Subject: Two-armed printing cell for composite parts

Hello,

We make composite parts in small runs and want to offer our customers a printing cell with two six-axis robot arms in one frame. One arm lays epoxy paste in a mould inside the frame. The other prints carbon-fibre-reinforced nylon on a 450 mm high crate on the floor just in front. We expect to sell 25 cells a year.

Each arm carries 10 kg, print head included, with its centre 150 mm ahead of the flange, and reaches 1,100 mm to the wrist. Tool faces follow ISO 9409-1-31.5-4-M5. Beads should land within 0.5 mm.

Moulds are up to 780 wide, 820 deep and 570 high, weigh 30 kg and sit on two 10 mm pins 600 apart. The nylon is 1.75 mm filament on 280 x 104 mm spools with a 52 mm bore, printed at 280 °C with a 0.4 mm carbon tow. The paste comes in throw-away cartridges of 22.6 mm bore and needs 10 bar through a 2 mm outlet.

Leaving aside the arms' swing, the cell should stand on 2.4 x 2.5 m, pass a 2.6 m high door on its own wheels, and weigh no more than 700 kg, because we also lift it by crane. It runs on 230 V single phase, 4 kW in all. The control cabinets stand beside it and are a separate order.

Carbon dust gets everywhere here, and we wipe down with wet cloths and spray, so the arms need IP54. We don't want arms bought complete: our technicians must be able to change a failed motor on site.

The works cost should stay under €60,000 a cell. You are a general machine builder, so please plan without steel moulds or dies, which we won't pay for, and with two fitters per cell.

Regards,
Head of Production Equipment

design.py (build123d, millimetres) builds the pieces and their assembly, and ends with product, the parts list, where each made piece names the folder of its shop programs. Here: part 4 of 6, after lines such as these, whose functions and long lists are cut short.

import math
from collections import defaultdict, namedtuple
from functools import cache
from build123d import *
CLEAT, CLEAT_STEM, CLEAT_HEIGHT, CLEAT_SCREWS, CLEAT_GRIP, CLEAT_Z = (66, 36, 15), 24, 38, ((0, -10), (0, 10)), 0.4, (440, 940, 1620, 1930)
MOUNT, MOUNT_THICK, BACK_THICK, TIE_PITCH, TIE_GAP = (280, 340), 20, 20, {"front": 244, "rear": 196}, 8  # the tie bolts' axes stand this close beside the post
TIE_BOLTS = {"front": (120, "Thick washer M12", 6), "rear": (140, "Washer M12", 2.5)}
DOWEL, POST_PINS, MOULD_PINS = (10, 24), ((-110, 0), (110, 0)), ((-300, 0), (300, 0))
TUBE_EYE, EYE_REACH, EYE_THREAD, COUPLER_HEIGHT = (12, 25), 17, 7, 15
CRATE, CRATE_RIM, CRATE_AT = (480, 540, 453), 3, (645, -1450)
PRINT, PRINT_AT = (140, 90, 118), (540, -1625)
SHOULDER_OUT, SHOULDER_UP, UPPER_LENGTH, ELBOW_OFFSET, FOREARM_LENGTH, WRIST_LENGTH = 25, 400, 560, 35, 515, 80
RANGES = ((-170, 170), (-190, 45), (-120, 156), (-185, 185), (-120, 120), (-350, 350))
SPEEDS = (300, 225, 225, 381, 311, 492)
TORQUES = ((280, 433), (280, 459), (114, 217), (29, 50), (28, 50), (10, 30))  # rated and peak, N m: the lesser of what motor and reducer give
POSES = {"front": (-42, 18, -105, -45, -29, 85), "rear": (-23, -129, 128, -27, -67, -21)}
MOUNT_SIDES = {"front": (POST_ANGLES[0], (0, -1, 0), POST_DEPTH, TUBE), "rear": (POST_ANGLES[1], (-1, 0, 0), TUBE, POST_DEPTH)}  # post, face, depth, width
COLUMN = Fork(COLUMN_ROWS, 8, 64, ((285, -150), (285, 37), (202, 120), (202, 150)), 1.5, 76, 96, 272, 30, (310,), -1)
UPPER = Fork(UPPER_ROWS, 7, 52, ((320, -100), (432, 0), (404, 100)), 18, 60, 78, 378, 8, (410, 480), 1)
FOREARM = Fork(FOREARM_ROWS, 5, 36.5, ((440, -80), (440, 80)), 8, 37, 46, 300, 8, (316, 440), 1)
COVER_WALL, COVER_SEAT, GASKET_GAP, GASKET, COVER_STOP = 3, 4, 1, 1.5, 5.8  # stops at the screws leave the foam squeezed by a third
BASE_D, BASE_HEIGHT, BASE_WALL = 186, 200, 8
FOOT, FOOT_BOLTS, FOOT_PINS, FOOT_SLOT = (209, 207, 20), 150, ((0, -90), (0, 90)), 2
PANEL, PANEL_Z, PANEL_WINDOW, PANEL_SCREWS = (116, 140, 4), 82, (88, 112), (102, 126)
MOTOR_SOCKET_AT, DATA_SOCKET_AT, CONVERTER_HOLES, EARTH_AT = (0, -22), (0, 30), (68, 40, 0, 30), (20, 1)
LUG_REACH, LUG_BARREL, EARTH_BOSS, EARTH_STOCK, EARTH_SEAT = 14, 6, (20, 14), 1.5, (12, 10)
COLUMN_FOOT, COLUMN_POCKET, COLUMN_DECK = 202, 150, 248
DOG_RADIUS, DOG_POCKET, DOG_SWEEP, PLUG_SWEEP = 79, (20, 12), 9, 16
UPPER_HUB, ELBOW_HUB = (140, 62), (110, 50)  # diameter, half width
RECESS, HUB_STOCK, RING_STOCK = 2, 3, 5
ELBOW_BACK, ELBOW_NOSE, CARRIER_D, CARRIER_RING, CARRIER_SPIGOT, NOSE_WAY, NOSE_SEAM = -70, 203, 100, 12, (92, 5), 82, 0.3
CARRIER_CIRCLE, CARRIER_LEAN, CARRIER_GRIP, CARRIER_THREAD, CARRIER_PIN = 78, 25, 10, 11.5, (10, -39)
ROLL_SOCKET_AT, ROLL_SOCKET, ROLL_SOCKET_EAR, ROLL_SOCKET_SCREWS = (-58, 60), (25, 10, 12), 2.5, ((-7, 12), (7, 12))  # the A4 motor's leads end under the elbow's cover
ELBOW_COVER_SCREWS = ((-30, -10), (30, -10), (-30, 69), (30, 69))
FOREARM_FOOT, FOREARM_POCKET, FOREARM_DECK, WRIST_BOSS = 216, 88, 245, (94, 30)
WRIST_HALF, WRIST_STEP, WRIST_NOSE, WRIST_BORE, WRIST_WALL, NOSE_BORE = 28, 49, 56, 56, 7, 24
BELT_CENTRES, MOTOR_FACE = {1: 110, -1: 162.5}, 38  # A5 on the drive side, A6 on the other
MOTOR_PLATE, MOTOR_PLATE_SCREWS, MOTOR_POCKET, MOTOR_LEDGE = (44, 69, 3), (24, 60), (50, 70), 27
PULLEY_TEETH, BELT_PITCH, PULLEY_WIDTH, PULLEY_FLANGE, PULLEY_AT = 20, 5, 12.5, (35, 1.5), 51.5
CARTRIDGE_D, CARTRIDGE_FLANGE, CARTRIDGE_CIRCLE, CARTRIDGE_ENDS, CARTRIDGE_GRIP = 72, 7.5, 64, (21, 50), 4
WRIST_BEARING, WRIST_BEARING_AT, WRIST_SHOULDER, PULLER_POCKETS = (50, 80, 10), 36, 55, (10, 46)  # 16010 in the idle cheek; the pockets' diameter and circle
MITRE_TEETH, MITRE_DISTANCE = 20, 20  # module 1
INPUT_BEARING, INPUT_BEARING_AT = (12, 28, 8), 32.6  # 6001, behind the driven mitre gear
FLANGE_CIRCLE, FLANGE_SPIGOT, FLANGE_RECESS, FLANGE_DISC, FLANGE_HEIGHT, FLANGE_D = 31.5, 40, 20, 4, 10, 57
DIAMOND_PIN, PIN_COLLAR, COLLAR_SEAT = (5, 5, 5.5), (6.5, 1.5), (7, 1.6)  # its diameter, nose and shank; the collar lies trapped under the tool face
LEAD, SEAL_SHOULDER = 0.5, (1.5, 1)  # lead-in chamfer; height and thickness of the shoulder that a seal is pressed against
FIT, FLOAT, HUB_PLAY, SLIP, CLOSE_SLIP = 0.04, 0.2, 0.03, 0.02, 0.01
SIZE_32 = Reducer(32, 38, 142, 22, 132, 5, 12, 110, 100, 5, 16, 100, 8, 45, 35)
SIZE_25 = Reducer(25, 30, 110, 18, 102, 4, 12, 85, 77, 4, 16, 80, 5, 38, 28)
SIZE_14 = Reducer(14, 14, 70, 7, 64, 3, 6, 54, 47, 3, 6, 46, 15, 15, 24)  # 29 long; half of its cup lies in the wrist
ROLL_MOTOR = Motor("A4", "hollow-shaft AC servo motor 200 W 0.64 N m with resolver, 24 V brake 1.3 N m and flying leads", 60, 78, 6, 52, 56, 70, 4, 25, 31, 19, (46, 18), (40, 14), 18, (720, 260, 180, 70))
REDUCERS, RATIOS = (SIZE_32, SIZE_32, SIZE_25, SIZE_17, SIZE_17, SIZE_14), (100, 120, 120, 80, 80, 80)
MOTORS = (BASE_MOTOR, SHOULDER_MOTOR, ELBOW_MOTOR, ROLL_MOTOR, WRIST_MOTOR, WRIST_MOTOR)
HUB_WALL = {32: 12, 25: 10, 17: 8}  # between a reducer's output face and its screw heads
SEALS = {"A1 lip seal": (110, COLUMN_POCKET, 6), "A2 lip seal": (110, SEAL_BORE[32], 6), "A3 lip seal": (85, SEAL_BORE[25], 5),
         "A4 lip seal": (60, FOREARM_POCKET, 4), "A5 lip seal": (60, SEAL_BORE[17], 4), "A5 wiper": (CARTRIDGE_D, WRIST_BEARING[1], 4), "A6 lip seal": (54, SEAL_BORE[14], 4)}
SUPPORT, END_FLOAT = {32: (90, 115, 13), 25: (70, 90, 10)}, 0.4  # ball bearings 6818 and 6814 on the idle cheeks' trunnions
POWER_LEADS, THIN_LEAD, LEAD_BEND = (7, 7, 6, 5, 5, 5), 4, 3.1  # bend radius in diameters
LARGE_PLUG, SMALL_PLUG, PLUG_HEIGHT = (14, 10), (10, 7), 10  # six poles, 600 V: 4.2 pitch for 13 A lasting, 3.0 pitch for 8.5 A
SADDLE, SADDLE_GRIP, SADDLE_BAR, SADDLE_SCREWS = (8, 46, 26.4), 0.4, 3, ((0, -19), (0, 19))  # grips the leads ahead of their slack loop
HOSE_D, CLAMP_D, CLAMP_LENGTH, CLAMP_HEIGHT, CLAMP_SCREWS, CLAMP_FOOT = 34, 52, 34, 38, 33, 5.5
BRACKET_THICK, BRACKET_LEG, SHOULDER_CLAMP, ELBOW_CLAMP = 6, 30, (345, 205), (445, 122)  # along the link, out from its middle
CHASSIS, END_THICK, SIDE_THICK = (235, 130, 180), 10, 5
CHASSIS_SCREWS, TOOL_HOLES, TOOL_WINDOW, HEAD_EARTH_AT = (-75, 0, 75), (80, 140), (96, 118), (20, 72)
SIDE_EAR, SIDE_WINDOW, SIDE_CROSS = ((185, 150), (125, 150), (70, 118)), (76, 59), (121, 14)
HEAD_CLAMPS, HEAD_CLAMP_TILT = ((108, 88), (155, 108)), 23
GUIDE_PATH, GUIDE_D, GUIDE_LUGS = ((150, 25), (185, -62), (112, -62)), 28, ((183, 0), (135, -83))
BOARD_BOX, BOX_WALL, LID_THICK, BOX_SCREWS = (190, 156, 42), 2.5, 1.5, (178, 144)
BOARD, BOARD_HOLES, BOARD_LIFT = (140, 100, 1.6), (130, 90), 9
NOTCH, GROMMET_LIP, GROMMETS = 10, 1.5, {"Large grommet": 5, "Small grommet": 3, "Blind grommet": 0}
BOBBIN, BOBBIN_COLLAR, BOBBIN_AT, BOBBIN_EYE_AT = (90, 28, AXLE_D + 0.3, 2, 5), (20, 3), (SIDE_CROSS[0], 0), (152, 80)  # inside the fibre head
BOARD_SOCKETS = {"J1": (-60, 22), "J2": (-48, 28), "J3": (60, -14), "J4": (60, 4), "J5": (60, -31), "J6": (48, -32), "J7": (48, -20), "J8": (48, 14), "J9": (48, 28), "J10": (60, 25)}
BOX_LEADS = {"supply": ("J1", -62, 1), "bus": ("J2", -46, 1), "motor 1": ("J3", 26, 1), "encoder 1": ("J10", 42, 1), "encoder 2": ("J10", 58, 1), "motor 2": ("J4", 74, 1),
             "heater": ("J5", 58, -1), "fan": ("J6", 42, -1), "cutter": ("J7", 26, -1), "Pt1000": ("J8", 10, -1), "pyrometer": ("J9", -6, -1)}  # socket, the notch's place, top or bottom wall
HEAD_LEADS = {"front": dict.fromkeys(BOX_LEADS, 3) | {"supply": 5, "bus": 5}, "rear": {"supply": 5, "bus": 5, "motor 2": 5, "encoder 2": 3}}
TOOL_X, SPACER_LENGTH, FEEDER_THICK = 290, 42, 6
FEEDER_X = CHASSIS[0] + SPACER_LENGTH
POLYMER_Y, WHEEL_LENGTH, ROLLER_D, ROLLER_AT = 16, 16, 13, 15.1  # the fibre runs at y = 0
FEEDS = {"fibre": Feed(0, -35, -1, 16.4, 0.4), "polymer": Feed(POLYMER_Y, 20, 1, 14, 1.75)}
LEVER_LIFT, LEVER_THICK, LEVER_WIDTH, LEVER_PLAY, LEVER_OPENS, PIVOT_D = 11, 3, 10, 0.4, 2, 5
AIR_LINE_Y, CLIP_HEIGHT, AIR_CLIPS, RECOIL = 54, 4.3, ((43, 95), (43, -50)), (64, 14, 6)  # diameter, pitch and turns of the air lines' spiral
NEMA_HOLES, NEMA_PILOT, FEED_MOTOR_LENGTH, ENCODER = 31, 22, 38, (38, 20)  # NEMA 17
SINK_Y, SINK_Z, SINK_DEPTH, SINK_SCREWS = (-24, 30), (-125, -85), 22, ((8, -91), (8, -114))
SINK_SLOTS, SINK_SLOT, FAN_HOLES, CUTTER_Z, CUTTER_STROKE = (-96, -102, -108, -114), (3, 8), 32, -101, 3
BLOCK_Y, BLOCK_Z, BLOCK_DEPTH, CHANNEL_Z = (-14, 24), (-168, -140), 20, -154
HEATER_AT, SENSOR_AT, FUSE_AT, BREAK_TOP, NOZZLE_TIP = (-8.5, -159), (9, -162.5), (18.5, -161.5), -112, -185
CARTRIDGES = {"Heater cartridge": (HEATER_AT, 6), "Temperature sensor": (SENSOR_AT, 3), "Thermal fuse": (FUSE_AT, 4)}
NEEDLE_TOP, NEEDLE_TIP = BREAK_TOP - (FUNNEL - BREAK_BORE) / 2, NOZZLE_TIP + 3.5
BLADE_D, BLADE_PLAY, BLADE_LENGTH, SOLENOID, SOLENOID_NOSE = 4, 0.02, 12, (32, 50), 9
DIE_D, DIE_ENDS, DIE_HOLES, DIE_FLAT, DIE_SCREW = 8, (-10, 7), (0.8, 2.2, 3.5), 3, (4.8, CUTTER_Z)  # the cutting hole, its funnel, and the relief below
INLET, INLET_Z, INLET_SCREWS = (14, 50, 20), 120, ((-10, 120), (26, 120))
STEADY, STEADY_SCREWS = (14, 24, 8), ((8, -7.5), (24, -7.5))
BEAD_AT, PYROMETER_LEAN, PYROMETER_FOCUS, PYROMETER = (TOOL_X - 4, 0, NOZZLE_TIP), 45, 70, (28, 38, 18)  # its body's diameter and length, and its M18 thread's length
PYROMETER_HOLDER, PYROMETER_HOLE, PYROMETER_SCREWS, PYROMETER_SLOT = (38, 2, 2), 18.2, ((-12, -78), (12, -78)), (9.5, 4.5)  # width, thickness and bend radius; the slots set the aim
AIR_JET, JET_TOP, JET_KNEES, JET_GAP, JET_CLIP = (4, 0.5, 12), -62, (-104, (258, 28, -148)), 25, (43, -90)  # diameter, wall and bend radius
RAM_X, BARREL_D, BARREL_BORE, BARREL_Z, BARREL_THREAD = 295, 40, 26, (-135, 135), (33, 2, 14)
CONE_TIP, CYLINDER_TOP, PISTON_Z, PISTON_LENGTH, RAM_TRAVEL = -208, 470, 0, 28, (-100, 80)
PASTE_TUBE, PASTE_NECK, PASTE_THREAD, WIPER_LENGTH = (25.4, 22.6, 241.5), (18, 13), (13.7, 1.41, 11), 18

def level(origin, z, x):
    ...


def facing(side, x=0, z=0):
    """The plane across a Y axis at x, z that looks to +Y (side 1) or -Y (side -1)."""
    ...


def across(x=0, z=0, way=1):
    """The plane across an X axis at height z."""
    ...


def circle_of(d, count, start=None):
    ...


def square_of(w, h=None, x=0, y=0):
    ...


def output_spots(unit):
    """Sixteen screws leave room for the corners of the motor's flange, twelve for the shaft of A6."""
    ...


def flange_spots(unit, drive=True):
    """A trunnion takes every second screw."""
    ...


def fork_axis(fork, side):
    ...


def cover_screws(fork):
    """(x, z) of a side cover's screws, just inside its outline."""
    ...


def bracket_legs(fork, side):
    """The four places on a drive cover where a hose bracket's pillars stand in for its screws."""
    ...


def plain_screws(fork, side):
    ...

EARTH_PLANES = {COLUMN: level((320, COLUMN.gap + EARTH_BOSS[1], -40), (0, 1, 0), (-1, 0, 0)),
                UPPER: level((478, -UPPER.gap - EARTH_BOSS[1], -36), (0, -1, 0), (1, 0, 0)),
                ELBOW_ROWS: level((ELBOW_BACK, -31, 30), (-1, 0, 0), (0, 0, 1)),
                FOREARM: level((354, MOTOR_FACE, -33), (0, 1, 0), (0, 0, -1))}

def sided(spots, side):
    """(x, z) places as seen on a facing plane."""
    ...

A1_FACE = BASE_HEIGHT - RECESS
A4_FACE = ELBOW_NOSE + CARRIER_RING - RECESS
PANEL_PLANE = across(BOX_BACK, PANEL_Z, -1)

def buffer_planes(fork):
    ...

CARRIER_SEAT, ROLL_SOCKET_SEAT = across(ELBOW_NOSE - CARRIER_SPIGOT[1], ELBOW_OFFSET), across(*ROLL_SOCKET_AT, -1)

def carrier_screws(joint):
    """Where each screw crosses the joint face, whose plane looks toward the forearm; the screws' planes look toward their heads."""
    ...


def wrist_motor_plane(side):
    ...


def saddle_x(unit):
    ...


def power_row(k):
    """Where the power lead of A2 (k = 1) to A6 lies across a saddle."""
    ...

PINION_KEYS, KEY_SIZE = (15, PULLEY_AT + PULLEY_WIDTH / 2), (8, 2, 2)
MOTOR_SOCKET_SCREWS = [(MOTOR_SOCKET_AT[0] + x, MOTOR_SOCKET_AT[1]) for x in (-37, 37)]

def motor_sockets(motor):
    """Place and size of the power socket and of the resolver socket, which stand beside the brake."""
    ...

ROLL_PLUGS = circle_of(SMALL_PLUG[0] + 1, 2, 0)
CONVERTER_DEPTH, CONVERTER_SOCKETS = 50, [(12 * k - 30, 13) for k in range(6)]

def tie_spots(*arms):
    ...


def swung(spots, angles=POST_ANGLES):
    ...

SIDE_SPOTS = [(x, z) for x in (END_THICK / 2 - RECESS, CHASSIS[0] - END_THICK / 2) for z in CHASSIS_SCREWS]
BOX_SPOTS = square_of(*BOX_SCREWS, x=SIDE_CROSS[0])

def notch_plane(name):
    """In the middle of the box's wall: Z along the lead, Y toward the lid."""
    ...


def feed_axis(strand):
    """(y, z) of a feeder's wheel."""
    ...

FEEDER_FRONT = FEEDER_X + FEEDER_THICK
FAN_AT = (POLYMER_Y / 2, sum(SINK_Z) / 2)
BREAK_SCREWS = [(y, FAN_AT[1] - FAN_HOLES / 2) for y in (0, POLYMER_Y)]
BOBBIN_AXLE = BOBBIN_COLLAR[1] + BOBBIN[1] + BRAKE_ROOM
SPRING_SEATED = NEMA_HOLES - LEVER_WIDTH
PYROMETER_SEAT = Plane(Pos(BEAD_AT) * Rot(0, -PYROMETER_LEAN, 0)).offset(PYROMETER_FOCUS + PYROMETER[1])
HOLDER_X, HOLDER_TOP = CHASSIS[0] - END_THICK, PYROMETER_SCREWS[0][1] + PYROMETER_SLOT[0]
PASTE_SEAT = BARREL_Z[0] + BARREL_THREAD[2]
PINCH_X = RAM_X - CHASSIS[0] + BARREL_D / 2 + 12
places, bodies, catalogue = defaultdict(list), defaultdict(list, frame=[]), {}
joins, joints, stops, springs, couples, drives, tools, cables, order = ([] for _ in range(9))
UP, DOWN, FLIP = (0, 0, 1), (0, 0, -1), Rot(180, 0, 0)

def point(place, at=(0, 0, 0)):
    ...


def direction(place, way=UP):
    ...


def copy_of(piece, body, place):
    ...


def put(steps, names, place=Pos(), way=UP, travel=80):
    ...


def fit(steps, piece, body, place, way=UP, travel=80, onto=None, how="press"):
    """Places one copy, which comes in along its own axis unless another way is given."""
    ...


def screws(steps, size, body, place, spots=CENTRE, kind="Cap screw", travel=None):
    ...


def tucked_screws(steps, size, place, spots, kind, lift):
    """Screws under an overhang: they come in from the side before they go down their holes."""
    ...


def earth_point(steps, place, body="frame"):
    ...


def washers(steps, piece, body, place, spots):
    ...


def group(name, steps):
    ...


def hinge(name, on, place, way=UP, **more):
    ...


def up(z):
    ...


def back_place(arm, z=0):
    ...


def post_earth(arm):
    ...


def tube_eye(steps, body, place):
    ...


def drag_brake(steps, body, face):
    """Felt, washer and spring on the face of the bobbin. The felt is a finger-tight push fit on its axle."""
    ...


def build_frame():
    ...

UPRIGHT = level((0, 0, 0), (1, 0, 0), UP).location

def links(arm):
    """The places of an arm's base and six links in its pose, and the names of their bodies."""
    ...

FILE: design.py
def output_faces(arm):
    """Where each reducer stands, and each motor's flange."""
    at = links(arm)[0]
    hub = facing(1).location * Rot(0, 0, -90)  # the motor's sockets look along the link
    faces = [at[0] * up(A1_FACE), at[2] * hub * up(UPPER_HUB[1] - RECESS), at[3] * hub * up(ELBOW_HUB[1] - RECESS),
             at[3] * across(A4_FACE, ELBOW_OFFSET).location, at[5] * facing(1).location * up(WRIST_HALF - RECESS),
             at[6] * across(-FLANGE_HEIGHT, 0, -1).location]
    flanges = [face * up(-HUB_WALL[unit.size]) for face, unit in zip(faces[:3], REDUCERS)] + [faces[3] * up(RECESS - CARRIER_RING - CARRIER_SPIGOT[1])]
    return faces, flanges + [at[4] * wrist_motor_plane(side).location * up(MOTOR_FACE) for side in (1, -1)]


def earth_places(arm):
    """The earth screws of connector plate, column, upper arm, elbow and forearm."""
    at = links(arm)[0]
    frames = (at[1] * UPRIGHT, *at[2:5])
    return [at[0] * PANEL_PLANE.location * Pos(*EARTH_AT) * FLIP * Rot(0, 0, 90), *(frame * plane.location for frame, plane in zip(frames, EARTH_PLANES.values()))]


def build_arm(arm):
    (at, body), (faces, flanges), q = links(arm), output_faces(arm), POSES[arm]
    column = at[1] * UPRIGHT
    # The flexsplines' places, their links, and the circular splines' links.
    flexes = [at[1] * up(A1_FACE), column * fork_axis(COLUMN, -1).location * up(UPPER_HUB[1] - RECESS), at[2] * fork_axis(UPPER, 1).location * up(ELBOW_HUB[1] - RECESS),
              at[4] * across(A4_FACE).location, at[4] * fork_axis(FOREARM, 1).location * up(WRIST_HALF - RECESS), at[5] * across(WRIST_LENGTH - FLANGE_HEIGHT, 0, -1).location]
    flex_on, ring_on, motor_on = (1, 1, 2, 4, 4, 5), (0, 2, 3, 3, 5, 6), (0, 2, 3, 3, 4, 4)
    axes, rotors = [f"{arm} A{k + 1}" for k in range(6)], [f"{arm} A{k + 1} rotor" for k in range(6)]
    inputs = rotors[:4] + [f"{arm} A5 input", f"{arm} A6 input"]
    for k, way in enumerate((DOWN, UP, UP, DOWN, UP, UP)):
        hinge(axes[k], body[k], faces[k], way, moves=body[k + 1], range=[end - q[k] for end in RANGES[k]])

    def reducer(steps, k, way, travel):
        wave_place = faces[k] if k < 4 else flexes[k]
        parts = [copy_of(f"A{k + 1} flexspline", body[flex_on[k]], flexes[k]), copy_of(f"A{k + 1} crossed roller bearing", body[flex_on[k]], flexes[k]),
                 copy_of(f"A{k + 1} circular spline", body[ring_on[k]], faces[k]), copy_of(f"A{k + 1} wave generator", inputs[k], wave_place)]
        if k < 4:
            parts += [copy_of(f"A{k + 1} coupling {part}", inputs[k], wave_place) for part in ("hub", "slider")]
        put(steps, parts, faces[k], way, travel)
        hinge(inputs[k], body[ring_on[k] if k < 4 else flex_on[k]], wave_place)
        couples.append({"follows": inputs[k], "drive": axes[k], "ratio": RATIOS[k] + (k > 3), "between": [parts[3], parts[0 if flex_on[k] > k else 2]], "unit": True})
        return parts[3]

    def flange_screws(steps, k, under_heads=0):
        unit = REDUCERS[k]
        head = up(unit.length) if k in (1, 2, 4) else up(unit.length - unit.flange_t - under_heads) * FLIP
        size = {32: "M5x30", 25: "M4x25", 17: "M3x16", 14: "M3x16"}[unit.size]
        screws(steps, size, body[flex_on[k]], flexes[k] * head, circle_of(unit.flange_circle, unit.bolts))

    def output_screws(steps, k, wall):
        unit = REDUCERS[k]
        size = {32: "M5x20", 25: "M4x16", 17: "M3x12", 14: "M3x8"}[unit.size]
        screws(steps, size, body[ring_on[k]], faces[k] * up(-wall) * FLIP, output_spots(unit))

    def motor(steps, k, travel=150):
        unit, on = MOTORS[k], body[motor_on[k]]
        parts = [copy_of(f"{unit.name} motor {part}", rotors[k] if part == "rotor" else on, flanges[k]) for part in ("stator", "rotor", "brake", "resolver")]
        put(steps, parts, flanges[k], DOWN, travel)
        screws(steps, {5: "M5x16", 4: "M4x12", 3: "M3x8"}[unit.m], on, flanges[k] * up(-unit.flange) * FLIP, circle_of(unit.circle, 4))
        drives.append({"joint": axes[k], "by": parts[:2], "rated": TORQUES[k][0], "peak": TORQUES[k][1], "speed": SPEEDS[k], "brake": True, **({"with": axes[4]} if k == 5 else {})})
        if unit.sleeve:
            fit(steps, "Forearm guide sleeve" if k else "Base guide sleeve", on, flanges[k], DOWN, 260, parts[3], "glue")
        return parts[1]

    def fork_joint(steps, k, fork, hub, idle, outer, name):
        """Seal, reducer and flange screws come through the drive cheek; output screws, motor, bearing and trunnion through the idle one."""
        unit = REDUCERS[k]
        fit(steps, f"A{k + 1} lip seal", body[k], flexes[k] * up(fork.gap + SEAL_SHOULDER[1] - hub[1] + RECESS), onto=outer)
        reducer(steps, k, UP, 70)
        flange_screws(steps, k)
        output_screws(steps, k, HUB_WALL[unit.size])
        motor(steps, k, 210)
        place, support = at[k + 1] * facing(-1).location * up(hub[1] - SUPPORT[unit.size][2] + END_FLOAT), []
        journal_copy = fit(support, f"{name} trunnion", body[k], idle * up(fork.seat))
        rings = put(support, [copy_of(f"{name} bearing outer ring", body[k + 1], place), copy_of(f"{name} bearing inner ring", body[k], place)], place, DOWN)
        joins.append([rings[1], journal_copy, "press"])
        put(steps, group(f"{arm} A{k + 1} trunnion", support), idle)
        screws(steps, {5: "M5x16", 4: "M4x12"}[unit.flange_m], body[k], idle * up(fork.seat + 6), flange_spots(unit, False))
        saddle = idle * Pos(saddle_x(unit), 0, fork.seat + 6)
        fit(steps, "Lead saddle", body[k], saddle)
        fit(steps, "Lead clamp bar", body[k], saddle * up(SADDLE[2]))
        screws(steps, "M3x35", body[k], saddle * up(SADDLE[2] + SADDLE_BAR), SADDLE_SCREWS)

    def slide_into_fork(steps, names, link, cheek):
        steps.append({"put": names, "from": direction(link, cheek), "travel": 260})

    # Wrist
    steps = []
    wave, place = reducer(steps, 5, UP, 0), at[5] * across(INPUT_BEARING_AT).location
    rings = put(steps, [copy_of("Input bearing outer ring", body[5], place), copy_of("Input bearing inner ring", inputs[5], place)], place, DOWN)
    joins.append([rings[1], wave, "press"])
    wheel = fit(steps, "Mitre gear", inputs[5], flexes[5] * up(WRIST_LENGTH - FLANGE_HEIGHT) * FLIP, DOWN, onto=wave, how="glue")
    roll, steps = group(f"{arm} A6 reducer", steps), []
    fit(steps, "Wrist body", body[5], at[5])
    put(steps, roll, faces[5], DOWN)
    rim, width = flexes[5] * up(SIZE_14.length - SIZE_14.flange_t) * FLIP, SEALS["A6 lip seal"][2]
    seal_ring = fit(steps, "Seal ring", body[5], rim)
    fit(steps, "A6 lip seal", body[5], rim * up(width) * FLIP, DOWN, onto=seal_ring)
    flange_screws(steps, 5, width)
    flange = fit(steps, "Tool flange", body[6], at[6] * across().location)
    output_screws(steps, 5, FLANGE_DISC)
    tools.append({"on": flange, "at": point(at[6]), "payload_kg": 10})
    wrist, steps = group(f"{arm} wrist", steps), []

    idle = at[5] * facing(-1).location
    pinion, shaft_place = hinge(f"{arm} A6 pinion", body[5], idle * up(WRIST_HALF)), idle * Rot(0, 0, 180 / MITRE_TEETH)
    housing = fit(steps, "Pinion cartridge", body[5], idle)
    shaft = fit(steps, "Pinion shaft", pinion, shaft_place)
    for z, way in ((CARTRIDGE_ENDS[0], DOWN), (CARTRIDGE_ENDS[1] - 7, UP)):
        rings = put(steps, [copy_of("Pinion bearing outer ring", body[5], idle * up(z)), copy_of("Pinion bearing inner ring", pinion, idle * up(z))], idle, way)
        joins.extend([[rings[0], housing, "press"], [rings[1], shaft, "press"]])
    # Gear and pulley are pushed home on rings against the bearings; the gear's is the shim that sets the mesh.
    fit(steps, "Mesh shim", pinion, idle * up(MITRE_DISTANCE), DOWN)
    fit(steps, "Pulley spacer", pinion, idle * up(CARTRIDGE_ENDS[1]))
    for z in PINION_KEYS:
        fit(steps, "Parallel key", pinion, shaft_place * up(z), (1, 0, 0), onto=shaft)
    gear = fit(steps, "Mitre gear", pinion, shaft_place, DOWN, onto=shaft, how="glue")
    couples.append({"follows": pinion, "drive": inputs[5], "ratio": 1, "between": [gear, wheel]})
    driven = {-1: fit(steps, "Pulley", pinion, shaft_place * up(PULLEY_AT + PULLEY_WIDTH) * FLIP, DOWN, onto=shaft, how="glue")}
    cartridge, steps = group(f"{arm} pinion cartridge", steps), []

    # Forearm
    forearm = fit(steps, "Forearm", body[4], at[4])
    for plane in buffer_planes(FOREARM):
        fit(steps, "Tall stop buffer", body[4], at[4] * plane.location)
    slide_into_fork(steps, wrist, at[4], (1, 0, 0))
    fit(steps, "A5 lip seal", body[4], at[4] * fork_axis(FOREARM, 1).location * up(WRIST_BOSS[1] + SEAL_SHOULDER[1]), onto=forearm)
    wave = reducer(steps, 4, UP, 60)
    flange_screws(steps, 4)
    output_screws(steps, 4, WRIST_WALL)
    driven[1] = fit(steps, "Pulley", inputs[4], at[4] * fork_axis(FOREARM, 1).location * up(PULLEY_AT + PULLEY_WIDTH) * FLIP, DOWN, onto=wave, how="glue")
    fit(steps, "A5 wiper", body[4], at[4] * fork_axis(FOREARM, -1).location * up(WRIST_BOSS[1] + SEAL_SHOULDER[1]), onto=forearm)
    put(steps, cartridge, idle)
    screws(steps, "M3x10", body[5], idle * up(WRIST_HALF + CARTRIDGE_GRIP), circle_of(CARTRIDGE_CIRCLE, 4))
    rings = put(steps, [copy_of(f"Wrist bearing {side} ring", body[k], idle * up(WRIST_BEARING_AT)) for side, k in (("outer", 4), ("inner", 5))], idle)
    joins.append([rings[1], housing, "press"])
    for k, side in ((4, 1), (5, -1)):
        unit = []
        fit(unit, "Motor plate", body[4], flanges[k])
        pulley = fit(unit, "Pulley", rotors[k], flanges[k] * up(PULLEY_AT - MOTOR_FACE), onto=motor(unit, k), how="glue")
        put(steps, group(f"{arm} A{k + 1} motor", unit), flanges[k], UP, 130)
        belt_copy = copy_of(f"A{k + 1} belt", body[4], flanges[k] * up(PULLEY_AT - MOTOR_FACE))
        screws(steps, "M3x8", body[4], flanges[k] * up(MOTOR_PLATE[2]), square_of(*MOTOR_PLATE_SCREWS))
        # The endless belt is laid over both pulleys with the motor slid in, and then tensioned
        steps.append({"put": [belt_copy], "in_place": "wound"})
        couples.append({"follows": hinge(rotors[k], body[4], flanges[k]), "drive": inputs[4] if k == 4 else pinion, "between": [pulley, driven[side]], "belt": belt_copy})
    fit(steps, "Forearm sleeve bush", body[4], flexes[3], DOWN, onto=forearm, how="glue")
    reducer(steps, 3, DOWN, 60)
    flange_screws(steps, 3)
    fit(steps, "A4 lip seal", body[4], at[4] * across(FOREARM_FOOT).location, DOWN, onto=forearm)
    carrier = fit(steps, "Forearm carrier", body[3], faces[3], DOWN)
    fit(steps, "Flange pin", body[3], at[3] * CARRIER_SEAT.location * Pos(*CARRIER_PIN, -6), DOWN, onto=carrier)
    output_screws(steps, 3, HUB_WALL[17])
    motor(steps, 3)
    hand, steps = group(f"{arm} forearm", steps), []

    # Elbow
    fit(steps, "Elbow housing", body[3], at[3])
    put(steps, hand, at[3], (1, 0, 0), 130)
    for plane in carrier_screws(CARRIER_SEAT):
        screws(steps, "M5x20", body[3], at[3] * plane.location * up(CARRIER_GRIP), travel=50)
    socket = at[3] * ROLL_SOCKET_SEAT.location
    fit(steps, "A4 lead socket", body[3], socket, travel=40)
    screws(steps, "M3x8", body[3], socket * up(ROLL_SOCKET_EAR), ROLL_SOCKET_SCREWS, travel=30)
    elbow, steps = group(f"{arm} elbow", steps), []

    # Base, column and upper arm
    panel = at[0] * PANEL_PLANE.location
    fit(steps, "Connector plate", "frame", panel)
    fit(steps, "Motor socket", "frame", panel * Pos(*MOTOR_SOCKET_AT, PANEL[2]))
    screws(steps, "M4x8", "frame", panel * up(PANEL[2] + 4), MOTOR_SOCKET_SCREWS)
    fit(steps, "Data socket", "frame", panel * Pos(*DATA_SOCKET_AT, PANEL[2]))
    fit(steps, "Socket nut", "frame", panel * Pos(*DATA_SOCKET_AT) * FLIP)
    earth_point(steps, earth_places(arm)[0])
    fit(steps, "Resolver converter", "frame", panel, DOWN)
    screws(steps, "M3x10", "frame", panel * up(PANEL[2]), square_of(*CONVERTER_HOLES))
    interface, steps = group(f"{arm} connector plate", steps), []
    casting, stop = fit(steps, "Base", "frame", at[0]), at[0] * up(BASE_HEIGHT) * Rot(0, 0, 180)
    fit(steps, "Stop dog", "frame", stop)
    for spot in swung([(DOG_RADIUS, 0)], (-PLUG_SWEEP, PLUG_SWEEP)):
        fit(steps, "Stop plug", "frame", stop * Pos(*spot, -DOG_POCKET[1]), onto=casting)
    base, steps = group(f"{arm} base", steps), []

    casting = fit(steps, "Column", body[1], column)
    for piece, plane in zip(("Tall stop buffer", "Stop buffer"), buffer_planes(COLUMN)):
        fit(steps, piece, body[1], column * plane.location)
    fit(steps, "Column sleeve bush", body[1], flexes[0], DOWN, onto=casting, how="glue")
    reducer(steps, 0, DOWN, 70)
    flange_screws(steps, 0)
    fit(steps, "A1 lip seal", body[1], at[1] * up(COLUMN_FOOT), DOWN, onto=casting)
    put(steps, base, at[0], DOWN)
    output_screws(steps, 0, HUB_WALL[32])
    motor(steps, 0, 240)
    put(steps, interface, panel)
    screws(steps, "M4x10", "frame", panel * up(PANEL[2]), square_of(*PANEL_SCREWS))
    upper = copy_of("Upper arm", body[2], at[2])
    slide_into_fork(steps, [upper], at[1], UP)
    fork_joint(steps, 1, COLUMN, UPPER_HUB, column * fork_axis(COLUMN, 1).location, casting, "Shoulder")
    for piece, plane in zip(("Tall stop buffer", "Stop buffer"), buffer_planes(UPPER)):
        fit(steps, piece, body[2], at[2] * plane.location)
    slide_into_fork(steps, elbow, at[2], (1, 0, 0))
    fork_joint(steps, 2, UPPER, ELBOW_HUB, at[2] * fork_axis(UPPER, -1).location, upper, "Elbow")
    for k, place in enumerate(earth_places(arm)[1:], 1):
        earth_point(steps, place, body[k])

    # Covers
    for fork, name, k, place, bracket in ((COLUMN, "Column", 1, column, "Shoulder"), (UPPER, "Upper arm", 2, at[2], "Elbow")):
        for side in (1, -1):
            fit(steps, f"{name} gasket", body[k], place * Pos(0, (side - 1) * (fork.face + GASKET_GAP / 2)), (0, side, 0))
            fit(steps, f"{name} {'drive' if side == fork.drive else 'idle'} cover", body[k], place, (0, side, 0))
            screws(steps, "M3x10", body[k], place * facing(side).location * up(fork.face + COVER_SEAT), sided(plain_screws(fork, side), side), travel=40)
        face, legs = place * facing(fork.drive).location * up(fork.face), sided(bracket_legs(fork, fork.drive), fork.drive)
        put(steps, [copy_of("Bracket pillar", body[k], face * Pos(x, y)) for x, y in legs], face)
        fit(steps, f"{bracket} hose bracket", body[k], place, (0, fork.drive, 0))
        washers(steps, "Washer M4", body[k], face * up(BRACKET_LEG + BRACKET_THICK), legs)
        screws(steps, "M4x8", body[k], face * up(BRACKET_LEG + BRACKET_THICK + 0.8), legs)
        holder = holder_places(arm)[k - 1]
        fit(steps, "Hose holder", body[k], holder)
        screws(steps, "4.2x16", body[k], holder * up(CLAMP_FOOT), [(0, -CLAMP_SCREWS), (0, CLAMP_SCREWS)], "Tapping screw")
    for place in (at[4], at[4] * FLIP):
        fit(steps, "Belt cover gasket", body[4], place, (0, 1, 0))
        fit(steps, "Belt cover", body[4], place, (0, 1, 0))
        screws(steps, "M3x10", body[4], place * facing(1).location * up(FOREARM.face + COVER_SEAT), sided(cover_screws(FOREARM), 1), travel=30)
    fit(steps, "Elbow gasket", body[3], at[3], (-1, 0, 0))
    fit(steps, "Elbow cover", body[3], at[3], (-1, 0, 0))
    screws(steps, "M3x10", body[3], at[3] * across(ELBOW_BACK - COVER_SEAT, 0, -1).location, ELBOW_COVER_SCREWS, travel=35)

    mount = []
    plate_copy = fit(mount, "Mount plate" if arm == "front" else "Rear mount plate", "frame", at[0])
    for x, y in FOOT_PINS:
        fit(mount, "Foot pin", "frame", at[0] * Pos(x, y, -12), onto=plate_copy)
    for x, y in POST_PINS:
        fit(mount, "Locating pin", "frame", at[0] * Pos(x, y, -DOWEL[1] - 3), DOWN, onto=plate_copy)
    put(steps, group(f"{arm} mount", mount), at[0], DOWN)
    tucked_screws(steps, "M10x40", at[0] * up(FOOT[2]), square_of(FOOT_BOLTS), "Cap screw", 44)
    return group(f"{arm} arm", steps)


def head_side(arm, side):
    """The outer face of a head's side plate: X along the head."""
    return links(arm)[0][6] * facing(side).location * up(CHASSIS[1] / 2 + SIDE_THICK)


def holder_places(arm):
    at = links(arm)[0]
    return [at[1] * UPRIGHT * facing(-1, SHOULDER_CLAMP[0], SHOULDER_OUT).location * up(SHOULDER_CLAMP[1]), at[2] * facing(1, ELBOW_CLAMP[0]).location * up(ELBOW_CLAMP[1]),
            *[head_side(arm, 1) * Pos(x, -z) * Rot(0, 0, -HEAD_CLAMP_TILT) for x, z in HEAD_CLAMPS]]


HEAD_EARTH = level((CHASSIS[0] - END_THICK, *HEAD_EARTH_AT), (-1, 0, 0), (0, -1, 0)).location
BOBBIN_SEAT, BOBBIN_EYE = (level((x, -CHASSIS[1] / 2, z), (0, 1, 0), UP).location for x, z in (BOBBIN_AT, BOBBIN_EYE_AT))


def box_place(arm):
    return links(arm)[0][6] * facing(-1, SIDE_CROSS[0]).location * up(-CHASSIS[1] / 2)

def build_feed(steps, strand, body, place):
    """A motor with its wheel, and the sprung lever; place is the motor's face, with X toward the pinch roller."""
    corner, motor, top = NEMA_HOLES / 2, place * Rot(0, 0, 180), place * up(FEEDER_THICK + LEVER_LIFT)
    feed = hinge(f"{strand} feed", body, place)
    case = place * Rot(0, 0, 90 - 90 * FEEDS[strand].side)  # both sockets look away from the board
    unit = put(steps, [copy_of("Feed motor", body, case), copy_of("Feed motor shaft", feed, motor)], motor, DOWN)
    drives.append({"joint": feed, "by": unit, "rated": 0.3, "peak": 0.42, "speed": 1800})
    screws(steps, "M3x10", body, place * up(FEEDER_THICK), [(corner, -corner), (-corner, corner)])
    wheel = fit(steps, f"{strand.capitalize()} feed wheel", feed, motor * up(8))
    screws(steps, "M3x4", feed, motor * across(6, 4 + WHEEL_LENGTH).location, kind="Set screw")
    pivot, anchor, crank, idler = top * Pos(corner, corner), top * Pos(-corner, -corner), top * up(LEVER_PLAY / 2), []
    shut = math.degrees((ROLLER_AT - (FEEDS[strand].wheel + ROLLER_D) / 2) / corner)
    # The spring holds the roller on the strand; without a strand it goes on to the wheel.
    lever = hinge(f"{strand} lever", body, pivot * up(LEVER_THICK / 2), range=[-round(shut, 1), LEVER_OPENS], holds_by="load")
    pinch, stud = hinge(f"{strand} pinch roller", lever, crank * Pos(ROLLER_AT, 0, -4)), crank * Pos(ROLLER_AT, 0) * FLIP
    arm = fit(idler, "Idler lever", lever, crank)
    roller = put(idler, [copy_of("Pinch roller stud", lever, stud), copy_of("Pinch roller", pinch, stud * up(1.7))], stud)[1]
    coil = anchor * facing(1, 0, (LEVER_THICK + LEVER_PLAY / 2) / 2).location * up(LEVER_WIDTH / 2)
    springs.append({"copy": fit(idler, "Idler spring", body, coil, DOWN, 30), "from": [body, point(coil)], "to": [lever, point(coil, (0, 0, SPRING_SEATED))]})
    tongue = fit(idler, "Spring seat", body, anchor, (0, -1, 0), 30)
    stops.extend([{"joint": lever, "at": LEVER_OPENS, "between": [arm, tongue]}, {"joint": lever, "at": -round(shut, 1), "between": [roller, wheel]}])
    for spot in (pivot, anchor):
        fit(steps, "Lever spacer", body, spot * up(-LEVER_LIFT))
    fit(steps, "Pivot bush", body, pivot)
    put(steps, group(f"{strand} idler", idler), top)
    for spot in (pivot * up(LEVER_THICK + LEVER_PLAY), anchor * up(LEVER_THICK)):
        fit(steps, "Washer M3", body, spot)
        screws(steps, "M3x25", body, spot * up(0.5))


def build_fibre_tool(steps, body, head):
    back, front = head * across(FEEDER_X).location, head * across(FEEDER_FRONT).location
    behind, on_plate, on_axis = head * across(FEEDER_X, 0, -1).location, head * Pos(FEEDER_FRONT, 0), head * Pos(TOOL_X, 0)

    def from_behind(spots):
        return [(-y, z) for y, z in spots]

    lined, hot = [], []
    fit(lined, "Fibre needle", body, on_axis * up(NEEDLE_TOP), onto=fit(lined, "Heat break", body, on_axis * up(BLOCK_Z[1])), how="braze")
    heater_block = fit(hot, "Heater block", body, on_axis)
    put(hot, group("lined heat break", lined), on_axis)
    fit(hot, "Heat break", body, on_axis * Pos(0, POLYMER_Y, BLOCK_Z[1]))
    fit(hot, "Nozzle", body, on_axis * up(BLOCK_Z[0]), DOWN)
    for piece, ((y, z), d) in CARTRIDGES.items():
        fit(hot, piece, body, on_axis * across(-BLOCK_DEPTH / 2).location * Pos(y, z))
        screws(hot, "M3x4", body, on_axis * Pos(0, y, z - d / 2 - 4) * FLIP, kind="Set screw")
    fit(hot, "Nozzle sock", body, on_axis, DOWN, onto=heater_block)
    plug = on_axis * facing(1, 0, CHANNEL_Z).location * up(BLOCK_Y[1])
    fit(hot, "Sealing washer", body, plug)
    screws(hot, "M3x4", body, plug * up(0.5))
    hot_end, cutter_steps = group("hot end", hot), []
    cutter = on_axis * facing(1, 0, CUTTER_Z).location * up(SINK_Y[0])
    solenoid = put(cutter_steps, [copy_of("Cutter solenoid", body, cutter), copy_of("Cutter plunger", "cutter", cutter)])
    fit(cutter_steps, "Cutter blade", "cutter", cutter * up(SOLENOID_NOSE + 1), onto=solenoid[1], how="glue")
    hinge("cutter", body, cutter, type="slide", range=[0, CUTTER_STROKE])
    drives.append({"joint": "cutter", "by": solenoid, "rated": 30, "peak": 80, "speed": 100})
    knife, cold = group("cutter", cutter_steps), []
    sink = fit(cold, "Heat sink", body, on_plate)
    guides = [fit(cold, f"{strand.capitalize()} guide tube", body, on_axis * Pos(0, y), onto=sink, how="glue") for strand, (y, *_) in FEEDS.items()]
    fit(cold, "Cutter die", body, cutter * up(-SINK_Y[0]), DOWN)
    screws(cold, "M3x4", body, on_axis * across(-DIE_FLAT - 4, 0, -1).location, from_behind([DIE_SCREW]), "Set screw")
    put(cold, knife, cutter, DOWN)
    put(cold, hot_end, head, DOWN)
    screws(cold, "M3x12", body, head * across(TOOL_X + 3 - FIT + 12).location, BREAK_SCREWS, "Set screw")
    fan = front * Pos(*FAN_AT, SINK_DEPTH)
    fit(cold, "Sink fan", body, fan)
    fit(cold, "Fan guard", body, fan * up(10))
    screws(cold, "M3x16", body, fan * up(11), square_of(FAN_HOLES))
    cold_end, feeder = group("cold end", cold), []

    fit(feeder, "Feeder plate", body, back)
    put(feeder, cold_end, front)
    screws(feeder, "M3x12", body, behind, from_behind(SINK_SCREWS))
    fit(feeder, "Tube steady", body, on_plate, (1, 0, 0), onto=guides[1], how="glue")
    screws(feeder, "2.9x13", body, behind, from_behind(STEADY_SCREWS), "Tapping screw")
    for strand in FEEDS:
        build_feed(feeder, strand, body, back * Pos(*feed_axis(strand)) * Rot(0, 0, 90 + 90 * FEEDS[strand].side))
    for y, z in AIR_CLIPS:
        fit(feeder, "Air line clip", body, front * Pos(y, z))
    jet = []
    tube = fit(jet, "Air jet", body, head)
    fit(jet, "Air jet clip", body, front * Pos(*JET_CLIP), (0, 1, 0), onto=tube, how="clamp")
    put(feeder, group("air jet", jet), head, (0, 1, 0))
    screws(feeder, "M3x8", body, front * up(2.5), [*AIR_CLIPS, JET_CLIP])
    inlet = []
    inlet_block = fit(inlet, "Inlet block", body, on_plate)
    fit(inlet, "Polymer inlet tube", body, on_axis * Pos(0, POLYMER_Y), DOWN, onto=inlet_block, how="glue")
    for feed in FEEDS.values():
        fit(inlet, "Tube coupler", body, on_axis * Pos(0, feed.y, INLET_Z + INLET[2] / 2))
    put(feeder, group("inlet", inlet), head, UP, 120)
    screws(feeder, "M3x12", body, behind, from_behind(INLET_SCREWS))
    tool = group("feeder", feeder)
    for y, z in square_of(*TOOL_HOLES):
        fit(steps, "Spacer pillar", body, head * across(CHASSIS[0]).location * Pos(y, z))
    screws(steps, "M5x20", body, head * across(CHASSIS[0] - END_THICK, 0, -1).location, square_of(*TOOL_HOLES))
    put(steps, tool, front)
    screws(steps, "M5x16", body, front, square_of(*TOOL_HOLES))
    sensor, shoulder, foot = [], head * PYROMETER_SEAT.location, head * across(HOLDER_X - PYROMETER_HOLDER[1], 0, -1).location
    fit(sensor, "Pyrometer holder", body, head)
    fit(sensor, "Pyrometer", body, shoulder, DOWN)
    fit(sensor, "Pyrometer nut", body, shoulder * up(PYROMETER_HOLDER[1]))
    put(steps, group("pyrometer", sensor), head, DOWN)
    washers(steps, "Washer M4", body, foot, PYROMETER_SCREWS)
    screws(steps, "M4x10", body, foot * up(0.8), PYROMETER_SCREWS)


def build_bobbin(steps, body, head):
    """The fibre's reel, on the inside of the open side plate; it comes off with the thumb screw."""
    axle, width = head * BOBBIN_SEAT, BOBBIN[1]
    middle = axle * up(BOBBIN_COLLAR[1] + width / 2)
    spindle = fit(steps, "Bobbin axle", body, axle)
    tube_eye(steps, body, head * BOBBIN_EYE)
    for place in (axle, head * BOBBIN_EYE):
        screws(steps, "M6x12", body, place * FLIP * up(SIDE_THICK))
    bobbin = fit(steps, "Fibre bobbin", "bobbin", middle)
    felt = drag_brake(steps, body, middle * up(width / 2))
    joins.append([felt, spindle, "press"])
    hinge("bobbin", body, middle, holds_by=[felt, bobbin])
    fit(steps, "Thumb screw", body, axle * up(BOBBIN_AXLE))


def build_ram_tool(steps, body, head):
    axis, ram, paste = head * Pos(RAM_X, 0), [], []
    unit = put(ram, [copy_of("Ram cylinder", body, axis * up(BARREL_Z[1])), copy_of("Ram rod", "ram", axis * up(PISTON_Z + PISTON_LENGTH))])
    fit(ram, "Ram pusher", "ram", axis * up(PISTON_Z), DOWN)
    barrel = fit(ram, "Barrel", body, axis, DOWN, 160)
    hinge("ram", body, axis, type="slide", range=list(RAM_TRAVEL))
    drives.append({"joint": "ram", "by": unit, "rated": 600, "peak": 900, "speed": 20})
    extruder, clamps = group("ram extruder", ram), [head * Pos(CHASSIS[0], 0, way * TOOL_HOLES[1] / 2) for way in (-1, 1)]
    for place in clamps:
        fit(steps, "Barrel clamp", body, place, (1, 0, 0), onto=barrel, how="clamp")
    screws(steps, "M5x20", body, head * across(CHASSIS[0] - END_THICK, 0, -1).location, square_of(*TOOL_HOLES))
    put(steps, extruder, axis, UP, 240)
    for place in clamps:
        screws(steps, "M5x25", body, place * facing(1, PINCH_X).location * up(14))
    put(paste, [copy_of("Paste cartridge", body, axis * up(PASTE_SEAT)), copy_of("Cartridge piston", "ram", axis * up(PISTON_Z))])
    fit(paste, "Paste nozzle", body, axis * up(PASTE_SEAT - PASTE_NECK[1]), DOWN)
    put(steps, group("paste cartridge", paste), axis, DOWN, 280)
    fit(steps, "Retainer cap", body, axis * up(BARREL_Z[0]), DOWN, 100)


def mount_arm(steps, arm, build_tool, box_piece):
    """Clamps an arm to its post and builds its head on the flange."""
    (at, names), depth = links(arm), MOUNT_SIDES[arm][2]
    head, body, behind = at[6], names[6], at[0] * up(-MOUNT_THICK - depth) * FLIP
    put(steps, build_arm(arm), at[0], UP, 100)
    fit(steps, "Back plate", "frame", behind)
    length, washer, thick = TIE_BOLTS[arm]
    washers(steps, washer, "frame", behind * up(BACK_THICK), tie_spots(arm))
    screws(steps, f"M12x{length}", "frame", behind * up(BACK_THICK + thick), tie_spots(arm), "Hex bolt")
    earth_point(steps, post_earth(arm))
    for z in CLEAT_Z:
        joint = back_place(arm, z) * up(CLEAT_HEIGHT)
        fit(steps, "Cleat base", "frame", joint * FLIP, DOWN)
        fit(steps, "Cleat cap", "frame", joint)
        washers(steps, "Washer M5", "frame", joint * up(CLEAT[2]), CLEAT_SCREWS)
        screws(steps, "M5x60", "frame", joint * up(CLEAT[2] + 1), CLEAT_SCREWS)

    tool = []
    fit(tool, "Tool plate", body, head * across(CHASSIS[0] - END_THICK).location)
    earth_point(tool, head * HEAD_EARTH, body)
    build_tool(tool, body, head)
    tool, adapter = group(f"{arm} tool", tool), []
    plate_copy = fit(adapter, "Flange adapter", body, head * across(-RECESS).location)
    fit(adapter, "Diamond pin", body, head * across(COLLAR_SEAT[1]).location * Pos(FLANGE_CIRCLE / 2, 0), DOWN, onto=plate_copy)
    put(steps, group(f"{arm} adapter", adapter), head, (1, 0, 0))
    screws(steps, "M5x16", body, head * across(END_THICK - RECESS).location, circle_of(FLANGE_CIRCLE, 4))

    side, box = [], box_place(arm)
    box_copy = fit(side, box_piece, body, box)
    fit(side, "Head board", body, box * up(BOARD_LIFT))
    screws(side, "2.9x9.5", body, box * up(BOARD_LIFT + BOARD[2]), square_of(*BOARD_HOLES), "Tapping screw", 50)
    fit(side, "Side plate", body, head_side(arm, 1) * FLIP, DOWN)
    screws(side, "2.9x13", body, head_side(arm, 1), BOX_SPOTS, "Tapping screw")
    put(steps, group(f"{arm} head electronics", side), head, (0, 1, 0))
    screws(steps, "M4x12", body, head_side(arm, 1), SIDE_SPOTS[:3])
    put(steps, tool, head, (0, -1, 0), 150)
    screws(steps, "M4x12", body, head_side(arm, 1), SIDE_SPOTS[3:])
    for name in BOX_LEADS:
        piece = next(piece for piece, d in GROMMETS.items() if d == HEAD_LEADS[arm].get(name, 0))
        fit(steps, piece, body, box * notch_plane(name).location, (0, 1, 0), 2 * NOTCH, box_copy)
    fit(steps, "Box lid", body, box * up(BOARD_BOX[2]), travel=100)
    screws(steps, "2.9x9.5", body, box * up(BOARD_BOX[2] + LID_THICK), square_of(*BOX_SCREWS), "Tapping screw", 100)
    side = [] if arm == "front" else steps
    fit(side, "Side plate", body, head_side(arm, -1) * up(-SIDE_THICK))
    if arm == "front":
        build_bobbin(side, body, head)
        put(steps, group("bobbin side", side), head_side(arm, -1))
    screws(steps, "M4x12", body, head_side(arm, -1), SIDE_SPOTS)
    for place in holder_places(arm)[2:]:
        fit(steps, "Hose grip" if arm == "front" else "Dark hose grip", body, place)
        screws(steps, "M4x10", body, place * up(CLAMP_FOOT), [(0, -CLAMP_SCREWS), (0, CLAMP_SCREWS)])
    if arm == "front":
        fit(steps, "Lead guide", body, head_side(arm, 1))
        screws(steps, "M4x10", body, head_side(arm, 1) * up(CLAMP_FOOT), sided(GUIDE_LUGS, 1))


def build_cell():
    steps = build_frame()
    mount_arm(steps, "front", build_fibre_tool, "Grey board box")
    mount_arm(steps, "rear", build_ram_tool, "Board box")
    work = []
    crate = fit(work, "Crate", "frame", Pos(*CRATE_AT))
    fit(work, "Printed part", "frame", Pos(*PRINT_AT, CRATE[2] - CRATE_RIM) * Rot(0, 0, 20), onto=crate, how="rests")
    put(steps, group("work on its crate", work), way=(0, -1, 0), travel=700)
    order.extend(steps)


def copies(name, shape):
    return [place * shape for place in places[name]]


# ================================================================ Cables and hoses
HOSE_BLUE, CABLE_BLACK, HOT_LEAD = "#6f7f96 plastic", "black rubber", "grey fibreglass braid"
POWER_ORANGE, EARTH_GREEN, PTFE = "orange plastic", "green-yellow plastic", "#e4e2da plastic"


def on(body, place, *spots):
    return [(body, Vector(point(place, spot))) for spot in spots]


def lead(d, corners, finish=CABLE_BLACK):
    """A cable of straight runs, rounded at its corners."""
    ways = [(b - a).normalized() for (_, a), (_, b) in zip(corners, corners[1:])]
    through = [(*corners[0], ways[0])]
    for (body, corner), before, after in zip(corners[1:], ways, ways[1:]):
        back = LEAD_BEND * d * math.tan(math.radians(before.get_angle(after)) / 2)
        through += [(body, corner - before * back, before), (body, corner + after * back, after)] if back > 0.5 else [(body, corner, after)]
    cables.append({"d": d, "finish": finish, "through": [[body, list(spot), list(way)] for body, spot, way in [*through, (*corners[-1], ways[-1])]]})


def hose(d, spots, finish=CABLE_BLACK):
    """A cable that hangs in free curves through its spots; a spot may bring its own direction."""
    through = []
    for k, (body, spot, *way) in enumerate(spots):
        chords = [(b[1] - a[1]).normalized() for a, b in zip(spots, spots[1:])][max(k - 1, 0):k + 1]
        through.append([body, list(spot), list(way[0] if way else sum(chords, Vector()).normalized())])
    cables.append({"d": d, "finish": finish, "through": through})


def heading(body, place, spot, way):
    return [(body, Vector(point(place, spot)), direction(place, way))]


def to_lug(body, place):
    return on(body, place, *[(0, LUG_REACH + run, LUG_BARREL / 2 + 0.6) for run in (18, 0)])


# A lead's diameter, its place across the saddles and under their bars, its places in the sleeves of A1 and A4, and its angle in the trunnions.
Lane = namedtuple("Lane", "d row under sleeve_1 sleeve_4 angle")


def lanes():
    """For the power leads and the resolver leads of A2 to A6, and for the earth wire."""
    outer, inner, wrist = circle_of(18, 8, 90), circle_of(6, 3), circle_of(9, 5)
    power = [Lane(d, power_row(k), THIN_LEAD + d / 2, (outer[:2] + inner)[k - 1], wrist[k % 2], 12 * k + 8) for k, d in enumerate(POWER_LEADS[1:], 1)]
    thin = [Lane(THIN_LEAD, 4.6 * (3.5 - k), THIN_LEAD / 2, outer[k + 1], wrist[2 + k % 3], -10 * k - 12) for k in range(1, 7)]
    return power, thin[:5], thin[5]._replace(angle=80)


def lay_motor_leads(arm):
    """Power from the motor socket and feedback to the converter run apart: through the hollow A1, the idle cheeks, both trunnions and the hollow A4."""
    (at, body), flanges, (power, feedback, earth) = links(arm), output_faces(arm)[1], lanes()
    panel = at[0] * PANEL_PLANE.location

    def link(n, *spots):
        return on(body[n], at[n], *spots)

    def saddle_y(fork, lane):
        return lane.under - fork.seat - 6 - SADDLE[2]

    def to_column(lane):
        y, z = lane.under - 85.5, lane.under + 258
        return link(0, (*lane.sleeve_1, 48 - 2 * lane.under)) + link(1, (*lane.sleeve_1, z), (-lane.row, y, z))

    def slack_loop(k, lane, entry):
        """From the saddle the long way round the axis, and in between the trunnion and the motor's brake."""
        fork, unit, hub, cheek = ((COLUMN, SIZE_32, UPPER_HUB, at[1] * UPRIGHT), (UPPER, SIZE_25, ELBOW_HUB, at[2]))[k - 1]
        place, y = cheek * fork_axis(fork, -fork.drive).location, saddle_y(fork, lane)
        radius = (SUPPORT[unit.size][0] - 10 + MOTORS[k].brake[0]) / 4
        (x, z), = swung([(radius, 0)], [entry])
        u, v, _ = point(place.inverse() * at[k + 1], (x, y, z))
        end = math.degrees(math.atan2(v, u))
        way = math.copysign(1, end)
        count = max(1, int((abs(end) + 70) / 65))
        turns = [-70 * way + (end + 70 * way) * n / count for n in range(count)]
        loop = swung([(radius + 9 - way * lane.row / 2, 0)], turns)
        return (on(body[k], place, *[(saddle_x(unit) + run, lane.row, -y) for run in (-17, 11)], *[(*spot, -y) for spot in loop])
                + link(k + 1, (x, y, z), (x, SUPPORT[unit.size][2] - hub[1] - 1, z))), (x, z)

    def to_upper_arm(lane):
        loop, (x, z) = slack_loop(1, lane, lane.angle)
        return loop + link(2, (x, -29, z), (80, -29, z), (300, lane.under - 34, lane.row), (442, saddle_y(UPPER, lane), lane.row))

    def to_elbow(lane):
        loop, (x, z) = slack_loop(2, lane, lane.angle)
        return loop + link(3, (x, -19, z), (-30, -12, 40) if lane is earth else (48, -19, z))

    def to_roll_socket(lane, plug, outlet, finish):
        """Round the A3 motor to the socket under the elbow's cover; the motor's own lead goes on from there."""
        place, (loop, (x, z)), y = at[3] * ROLL_SOCKET_SEAT.location, slack_loop(2, lane, lane.angle), -plug[0]
        lead(lane.d, on(body[3], place, *[(*plug, -ROLL_SOCKET[2] - run) for run in (0, 30)]) + link(3, (50, 3 * y, 45))
             + on(body[3], flanges[3], *[(*outlet, -ROLL_MOTOR.length - run) for run in (48, 2)]), finish)
        round_motor = ((8, -22, 52), (-79, -12, 23)) if z > 0 else ((0, -19, -38), (-42, -12, -10), (-77, y, 22))
        return loop + link(3, (x, -19, z), *round_motor, (round_motor[-1][0], y, ROLL_SOCKET_AT[1])) + on(body[3], place, (*plug, ROLL_SOCKET_EAR + 2 - PLUG_HEIGHT))

    def to_forearm(lane):
        y, z = lane.sleeve_4
        return link(3, (100, y, ELBOW_OFFSET + z)) + link(4, (256, y, z))

    lead(8, on("frame", panel, (*DATA_SOCKET_AT, -7), (*DATA_SOCKET_AT, 8 - CONVERTER_DEPTH)))
    for k, motor in enumerate(MOTORS):
        pin, (u, v) = (9 * k - 22.5, MOTOR_SOCKET_AT[1] + 5), CONVERTER_SOCKETS[k]
        starts = on("frame", panel, (*pin, -8), (*pin, -50)), on("frame", panel, (u, v, -CONVERTER_DEPTH - 8), (u, v, -CONVERTER_DEPTH - 22), (u, -38, -130))
        for way, group_of, d, finish, (socket, _), plug in zip(starts, (power, feedback), (POWER_LEADS[k], THIN_LEAD), (POWER_ORANGE, CABLE_BLACK), motor_sockets(motor), ROLL_PLUGS):
            lane = group_of[k - 1]
            if k:
                way += to_column(lane) + link(1, (15 - lane.row, lane.under - 85.5, 309))
            if motor is ROLL_MOTOR:
                lead(d, way + to_upper_arm(lane) + to_roll_socket(lane, plug, socket, finish), finish)
                continue
            for stage in (to_upper_arm, to_elbow, to_forearm)[:max(k - 1, 0)]:
                way += stage(lane)
            if k in (1, 2):
                way += slack_loop(k, lane, math.degrees(math.atan2(*socket)))[0]
            elif k == 4:  # round the other motor's plate, under its belt
                way += link(4, (308, -26, lane.under - 28.5), (324, -47, lane.under - 28.5))
            elif k == 5:
                way += link(4, (312, 32, 17 + lane.under))
            lead(d, way + on(body[(0, 2, 3, 3, 4, 4)[k]], flanges[k], *[(*socket, -motor.length - run) for run in ((44, 13, 13, 48, 33, 26)[k], 2)]), finish)
    lugs = [to_lug(name, place) for name, place in zip(body, earth_places(arm))]
    x, y = EARTH_AT[0] - LUG_REACH - 18, MOTOR_SOCKET_AT[1] - 8
    lead(THIN_LEAD, on("frame", panel, (x, y, -8), (x, y, -30), (x, EARTH_AT[1], -30)) + lugs[0], EARTH_GREEN)
    ways = (on("frame", panel, (x, EARTH_AT[1], -62), (x, -38, -130)) + to_column(earth), to_upper_arm(earth), to_elbow(earth), link(3, (0, 0, 48)) + to_forearm(earth))
    for start, way, end in zip(lugs, ways, lugs[1:]):
        lead(THIN_LEAD, start[::-1] + way + end, EARTH_GREEN)


def through_eye(body, place):
    """A feed tube stands out of its eye toward the reel, so that the strand runs in over PTFE."""
    return [heading(body, place, (x, 0, EYE_REACH), (1, 0, 0))[0] for x in (-TUBE_EYE[0], TUBE_EYE[0] + COUPLER_HEIGHT)]


def into_inlet(strand):
    (*_, head), (*_, body) = links("front")
    return [heading(body, head, (TOOL_X, FEEDS[strand].y, INLET_Z + z), DOWN)[0] for z in (INLET[2] / 2 + COUPLER_HEIGHT + 2, 1)]


def lay_head_leads(arm):
    head, body = links(arm)[0][6], links(arm)[1][6]

    def from_box(name, run, y=None):
        """Out of a socket of the board and through its notch in the box; then, outside the wall, across to y."""
        socket, u, side = BOX_LEADS[name]
        (x, z), middle, rim = BOARD_SOCKETS[socket], SIDE_CROSS[0], CHASSIS[1] / 2 - BOARD_BOX[2] + NOTCH / 2
        wall = [(middle + u, rim, side * (BOARD_BOX[1] / 2 + out)) for out in (-18, run)]
        turn = [] if y is None else [(middle + u, y, wall[1][2])]
        return (middle + x, CHASSIS[1] / 2 - BOARD_LIFT - BOARD[2], z), (middle + x, rim + 2 - 2 * side, z), *wall, *turn

    def wire(*spots, d=3, finish=CABLE_BLACK):
        lead(d, on(body, head, *spots), finish)

    def core(shift, *spots, finish=HOT_LEAD):
        wire(*[tuple(v + shift for v in spot) for spot in spots], d=1.5, finish=finish)

    def twin(*spots, finish=CABLE_BLACK):
        """The two cores of a two-pole load, side by side."""
        for shift in (-0.6, 0.6):
            core(shift, *spots, finish=finish)

    for name, y, z in (("supply", 110, 172), ("bus", 102, 165)):
        wire(*from_box(name, z - BOARD_BOX[1] / 2), (212, 28, z), (215, y, 134), (168, y, 114), d=HEAD_LEADS[arm][name])
    end, corner = to_lug(body, head * HEAD_EARTH)[::-1]
    lead(THIN_LEAD, [end, corner] + on(body, head, (222, HEAD_EARTH_AT[0], 155), (222, 106, 131), (170, 106, 109)), EARTH_GREEN)
    if arm == "rear":
        wire(*from_box("motor 2", 26), (205, 0, 135), (255, 0, 175), (255, 0, 455), (RAM_X - 16, 0, 455), d=5)
        wire(*from_box("encoder 2", 26), (197, 6, 138), (250, 6, 180), (250, 6, 463), (RAM_X - 15, 6, 463))
        return
    for k, strand in enumerate(FEEDS, 1):
        y, z = feed_axis(strand)
        wire(*from_box(f"motor {k}", 14, y - 24), (212, y - 24, z), (FEEDER_X - 36, y - 24, z))
        wire(*from_box(f"encoder {k}", 14, y - 15), (204, y - 15, z), (FEEDER_X - FEED_MOTOR_LENGTH - ENCODER[1], y - 15, z))

    def to_block(name, spot, out):
        return *from_box(name, 22 + 2 * out, -30 - out), (270, -30 - out, -140), (320 + out, -30 - out, -150), (320 + out, *spot), (face, *spot)

    face = TOOL_X + BLOCK_DEPTH / 2
    twin(*to_block("Pt1000", SENSOR_AT, 5), finish=HOT_LEAD)
    # The heater's current goes through the thermal fuse.
    core(0.6, *to_block("heater", FUSE_AT, 0))
    core(0, (face, FUSE_AT[0] - 1, FUSE_AT[1]), (face + 12, FUSE_AT[0] - 1, FUSE_AT[1] + 1), (face + 12, HEATER_AT[0] + 1, HEATER_AT[1] + 1), (face, HEATER_AT[0] + 1, HEATER_AT[1]))
    core(-0.6, *to_block("heater", HEATER_AT, 0))
    twin(*from_box("fan", 22, -38), (270, -38, -124), (310, -38, -122), (310, FAN_AT[0] - 20, -112))
    twin(*from_box("cutter", 22, -45), (195, -45, CUTTER_Z), (255, -88, CUTTER_Z), (TOOL_X, -88, CUTTER_Z), (TOOL_X, SINK_Y[0] - SOLENOID[1], CUTTER_Z))
    wire(*from_box("pyrometer", 14, 0), *[point(PYROMETER_SEAT.location, (0, 0, PYROMETER[2] + run)) for run in (16, 0)])
    eye, mouth = head * BOBBIN_EYE, (-TUBE_EYE[0], 0, EYE_REACH)
    lead(FEEDS["fibre"].strand, on(body, head * BOBBIN_SEAT, (5, BOBBIN[0] / 2 - BOBBIN[4], EYE_REACH)) + on(body, eye, mouth), "black carbon fibre tow")
    hose(4, through_eye(body, eye) + heading(body, head, (225, -24, 212), (3, 1, 0)) + into_inlet("fibre"), PTFE)
    lead(FEEDS["fibre"].strand, on(body, head, (TOOL_X, 0, INLET_Z + 1), (TOOL_X, 0, NOZZLE_TIP)), "black carbon fibre tow")
    lead(FEEDS["polymer"].strand, on(body, head, (TOOL_X, POLYMER_Y, INLET_Z + 1), (TOOL_X, POLYMER_Y, CHANNEL_Z)), "black nylon filament")
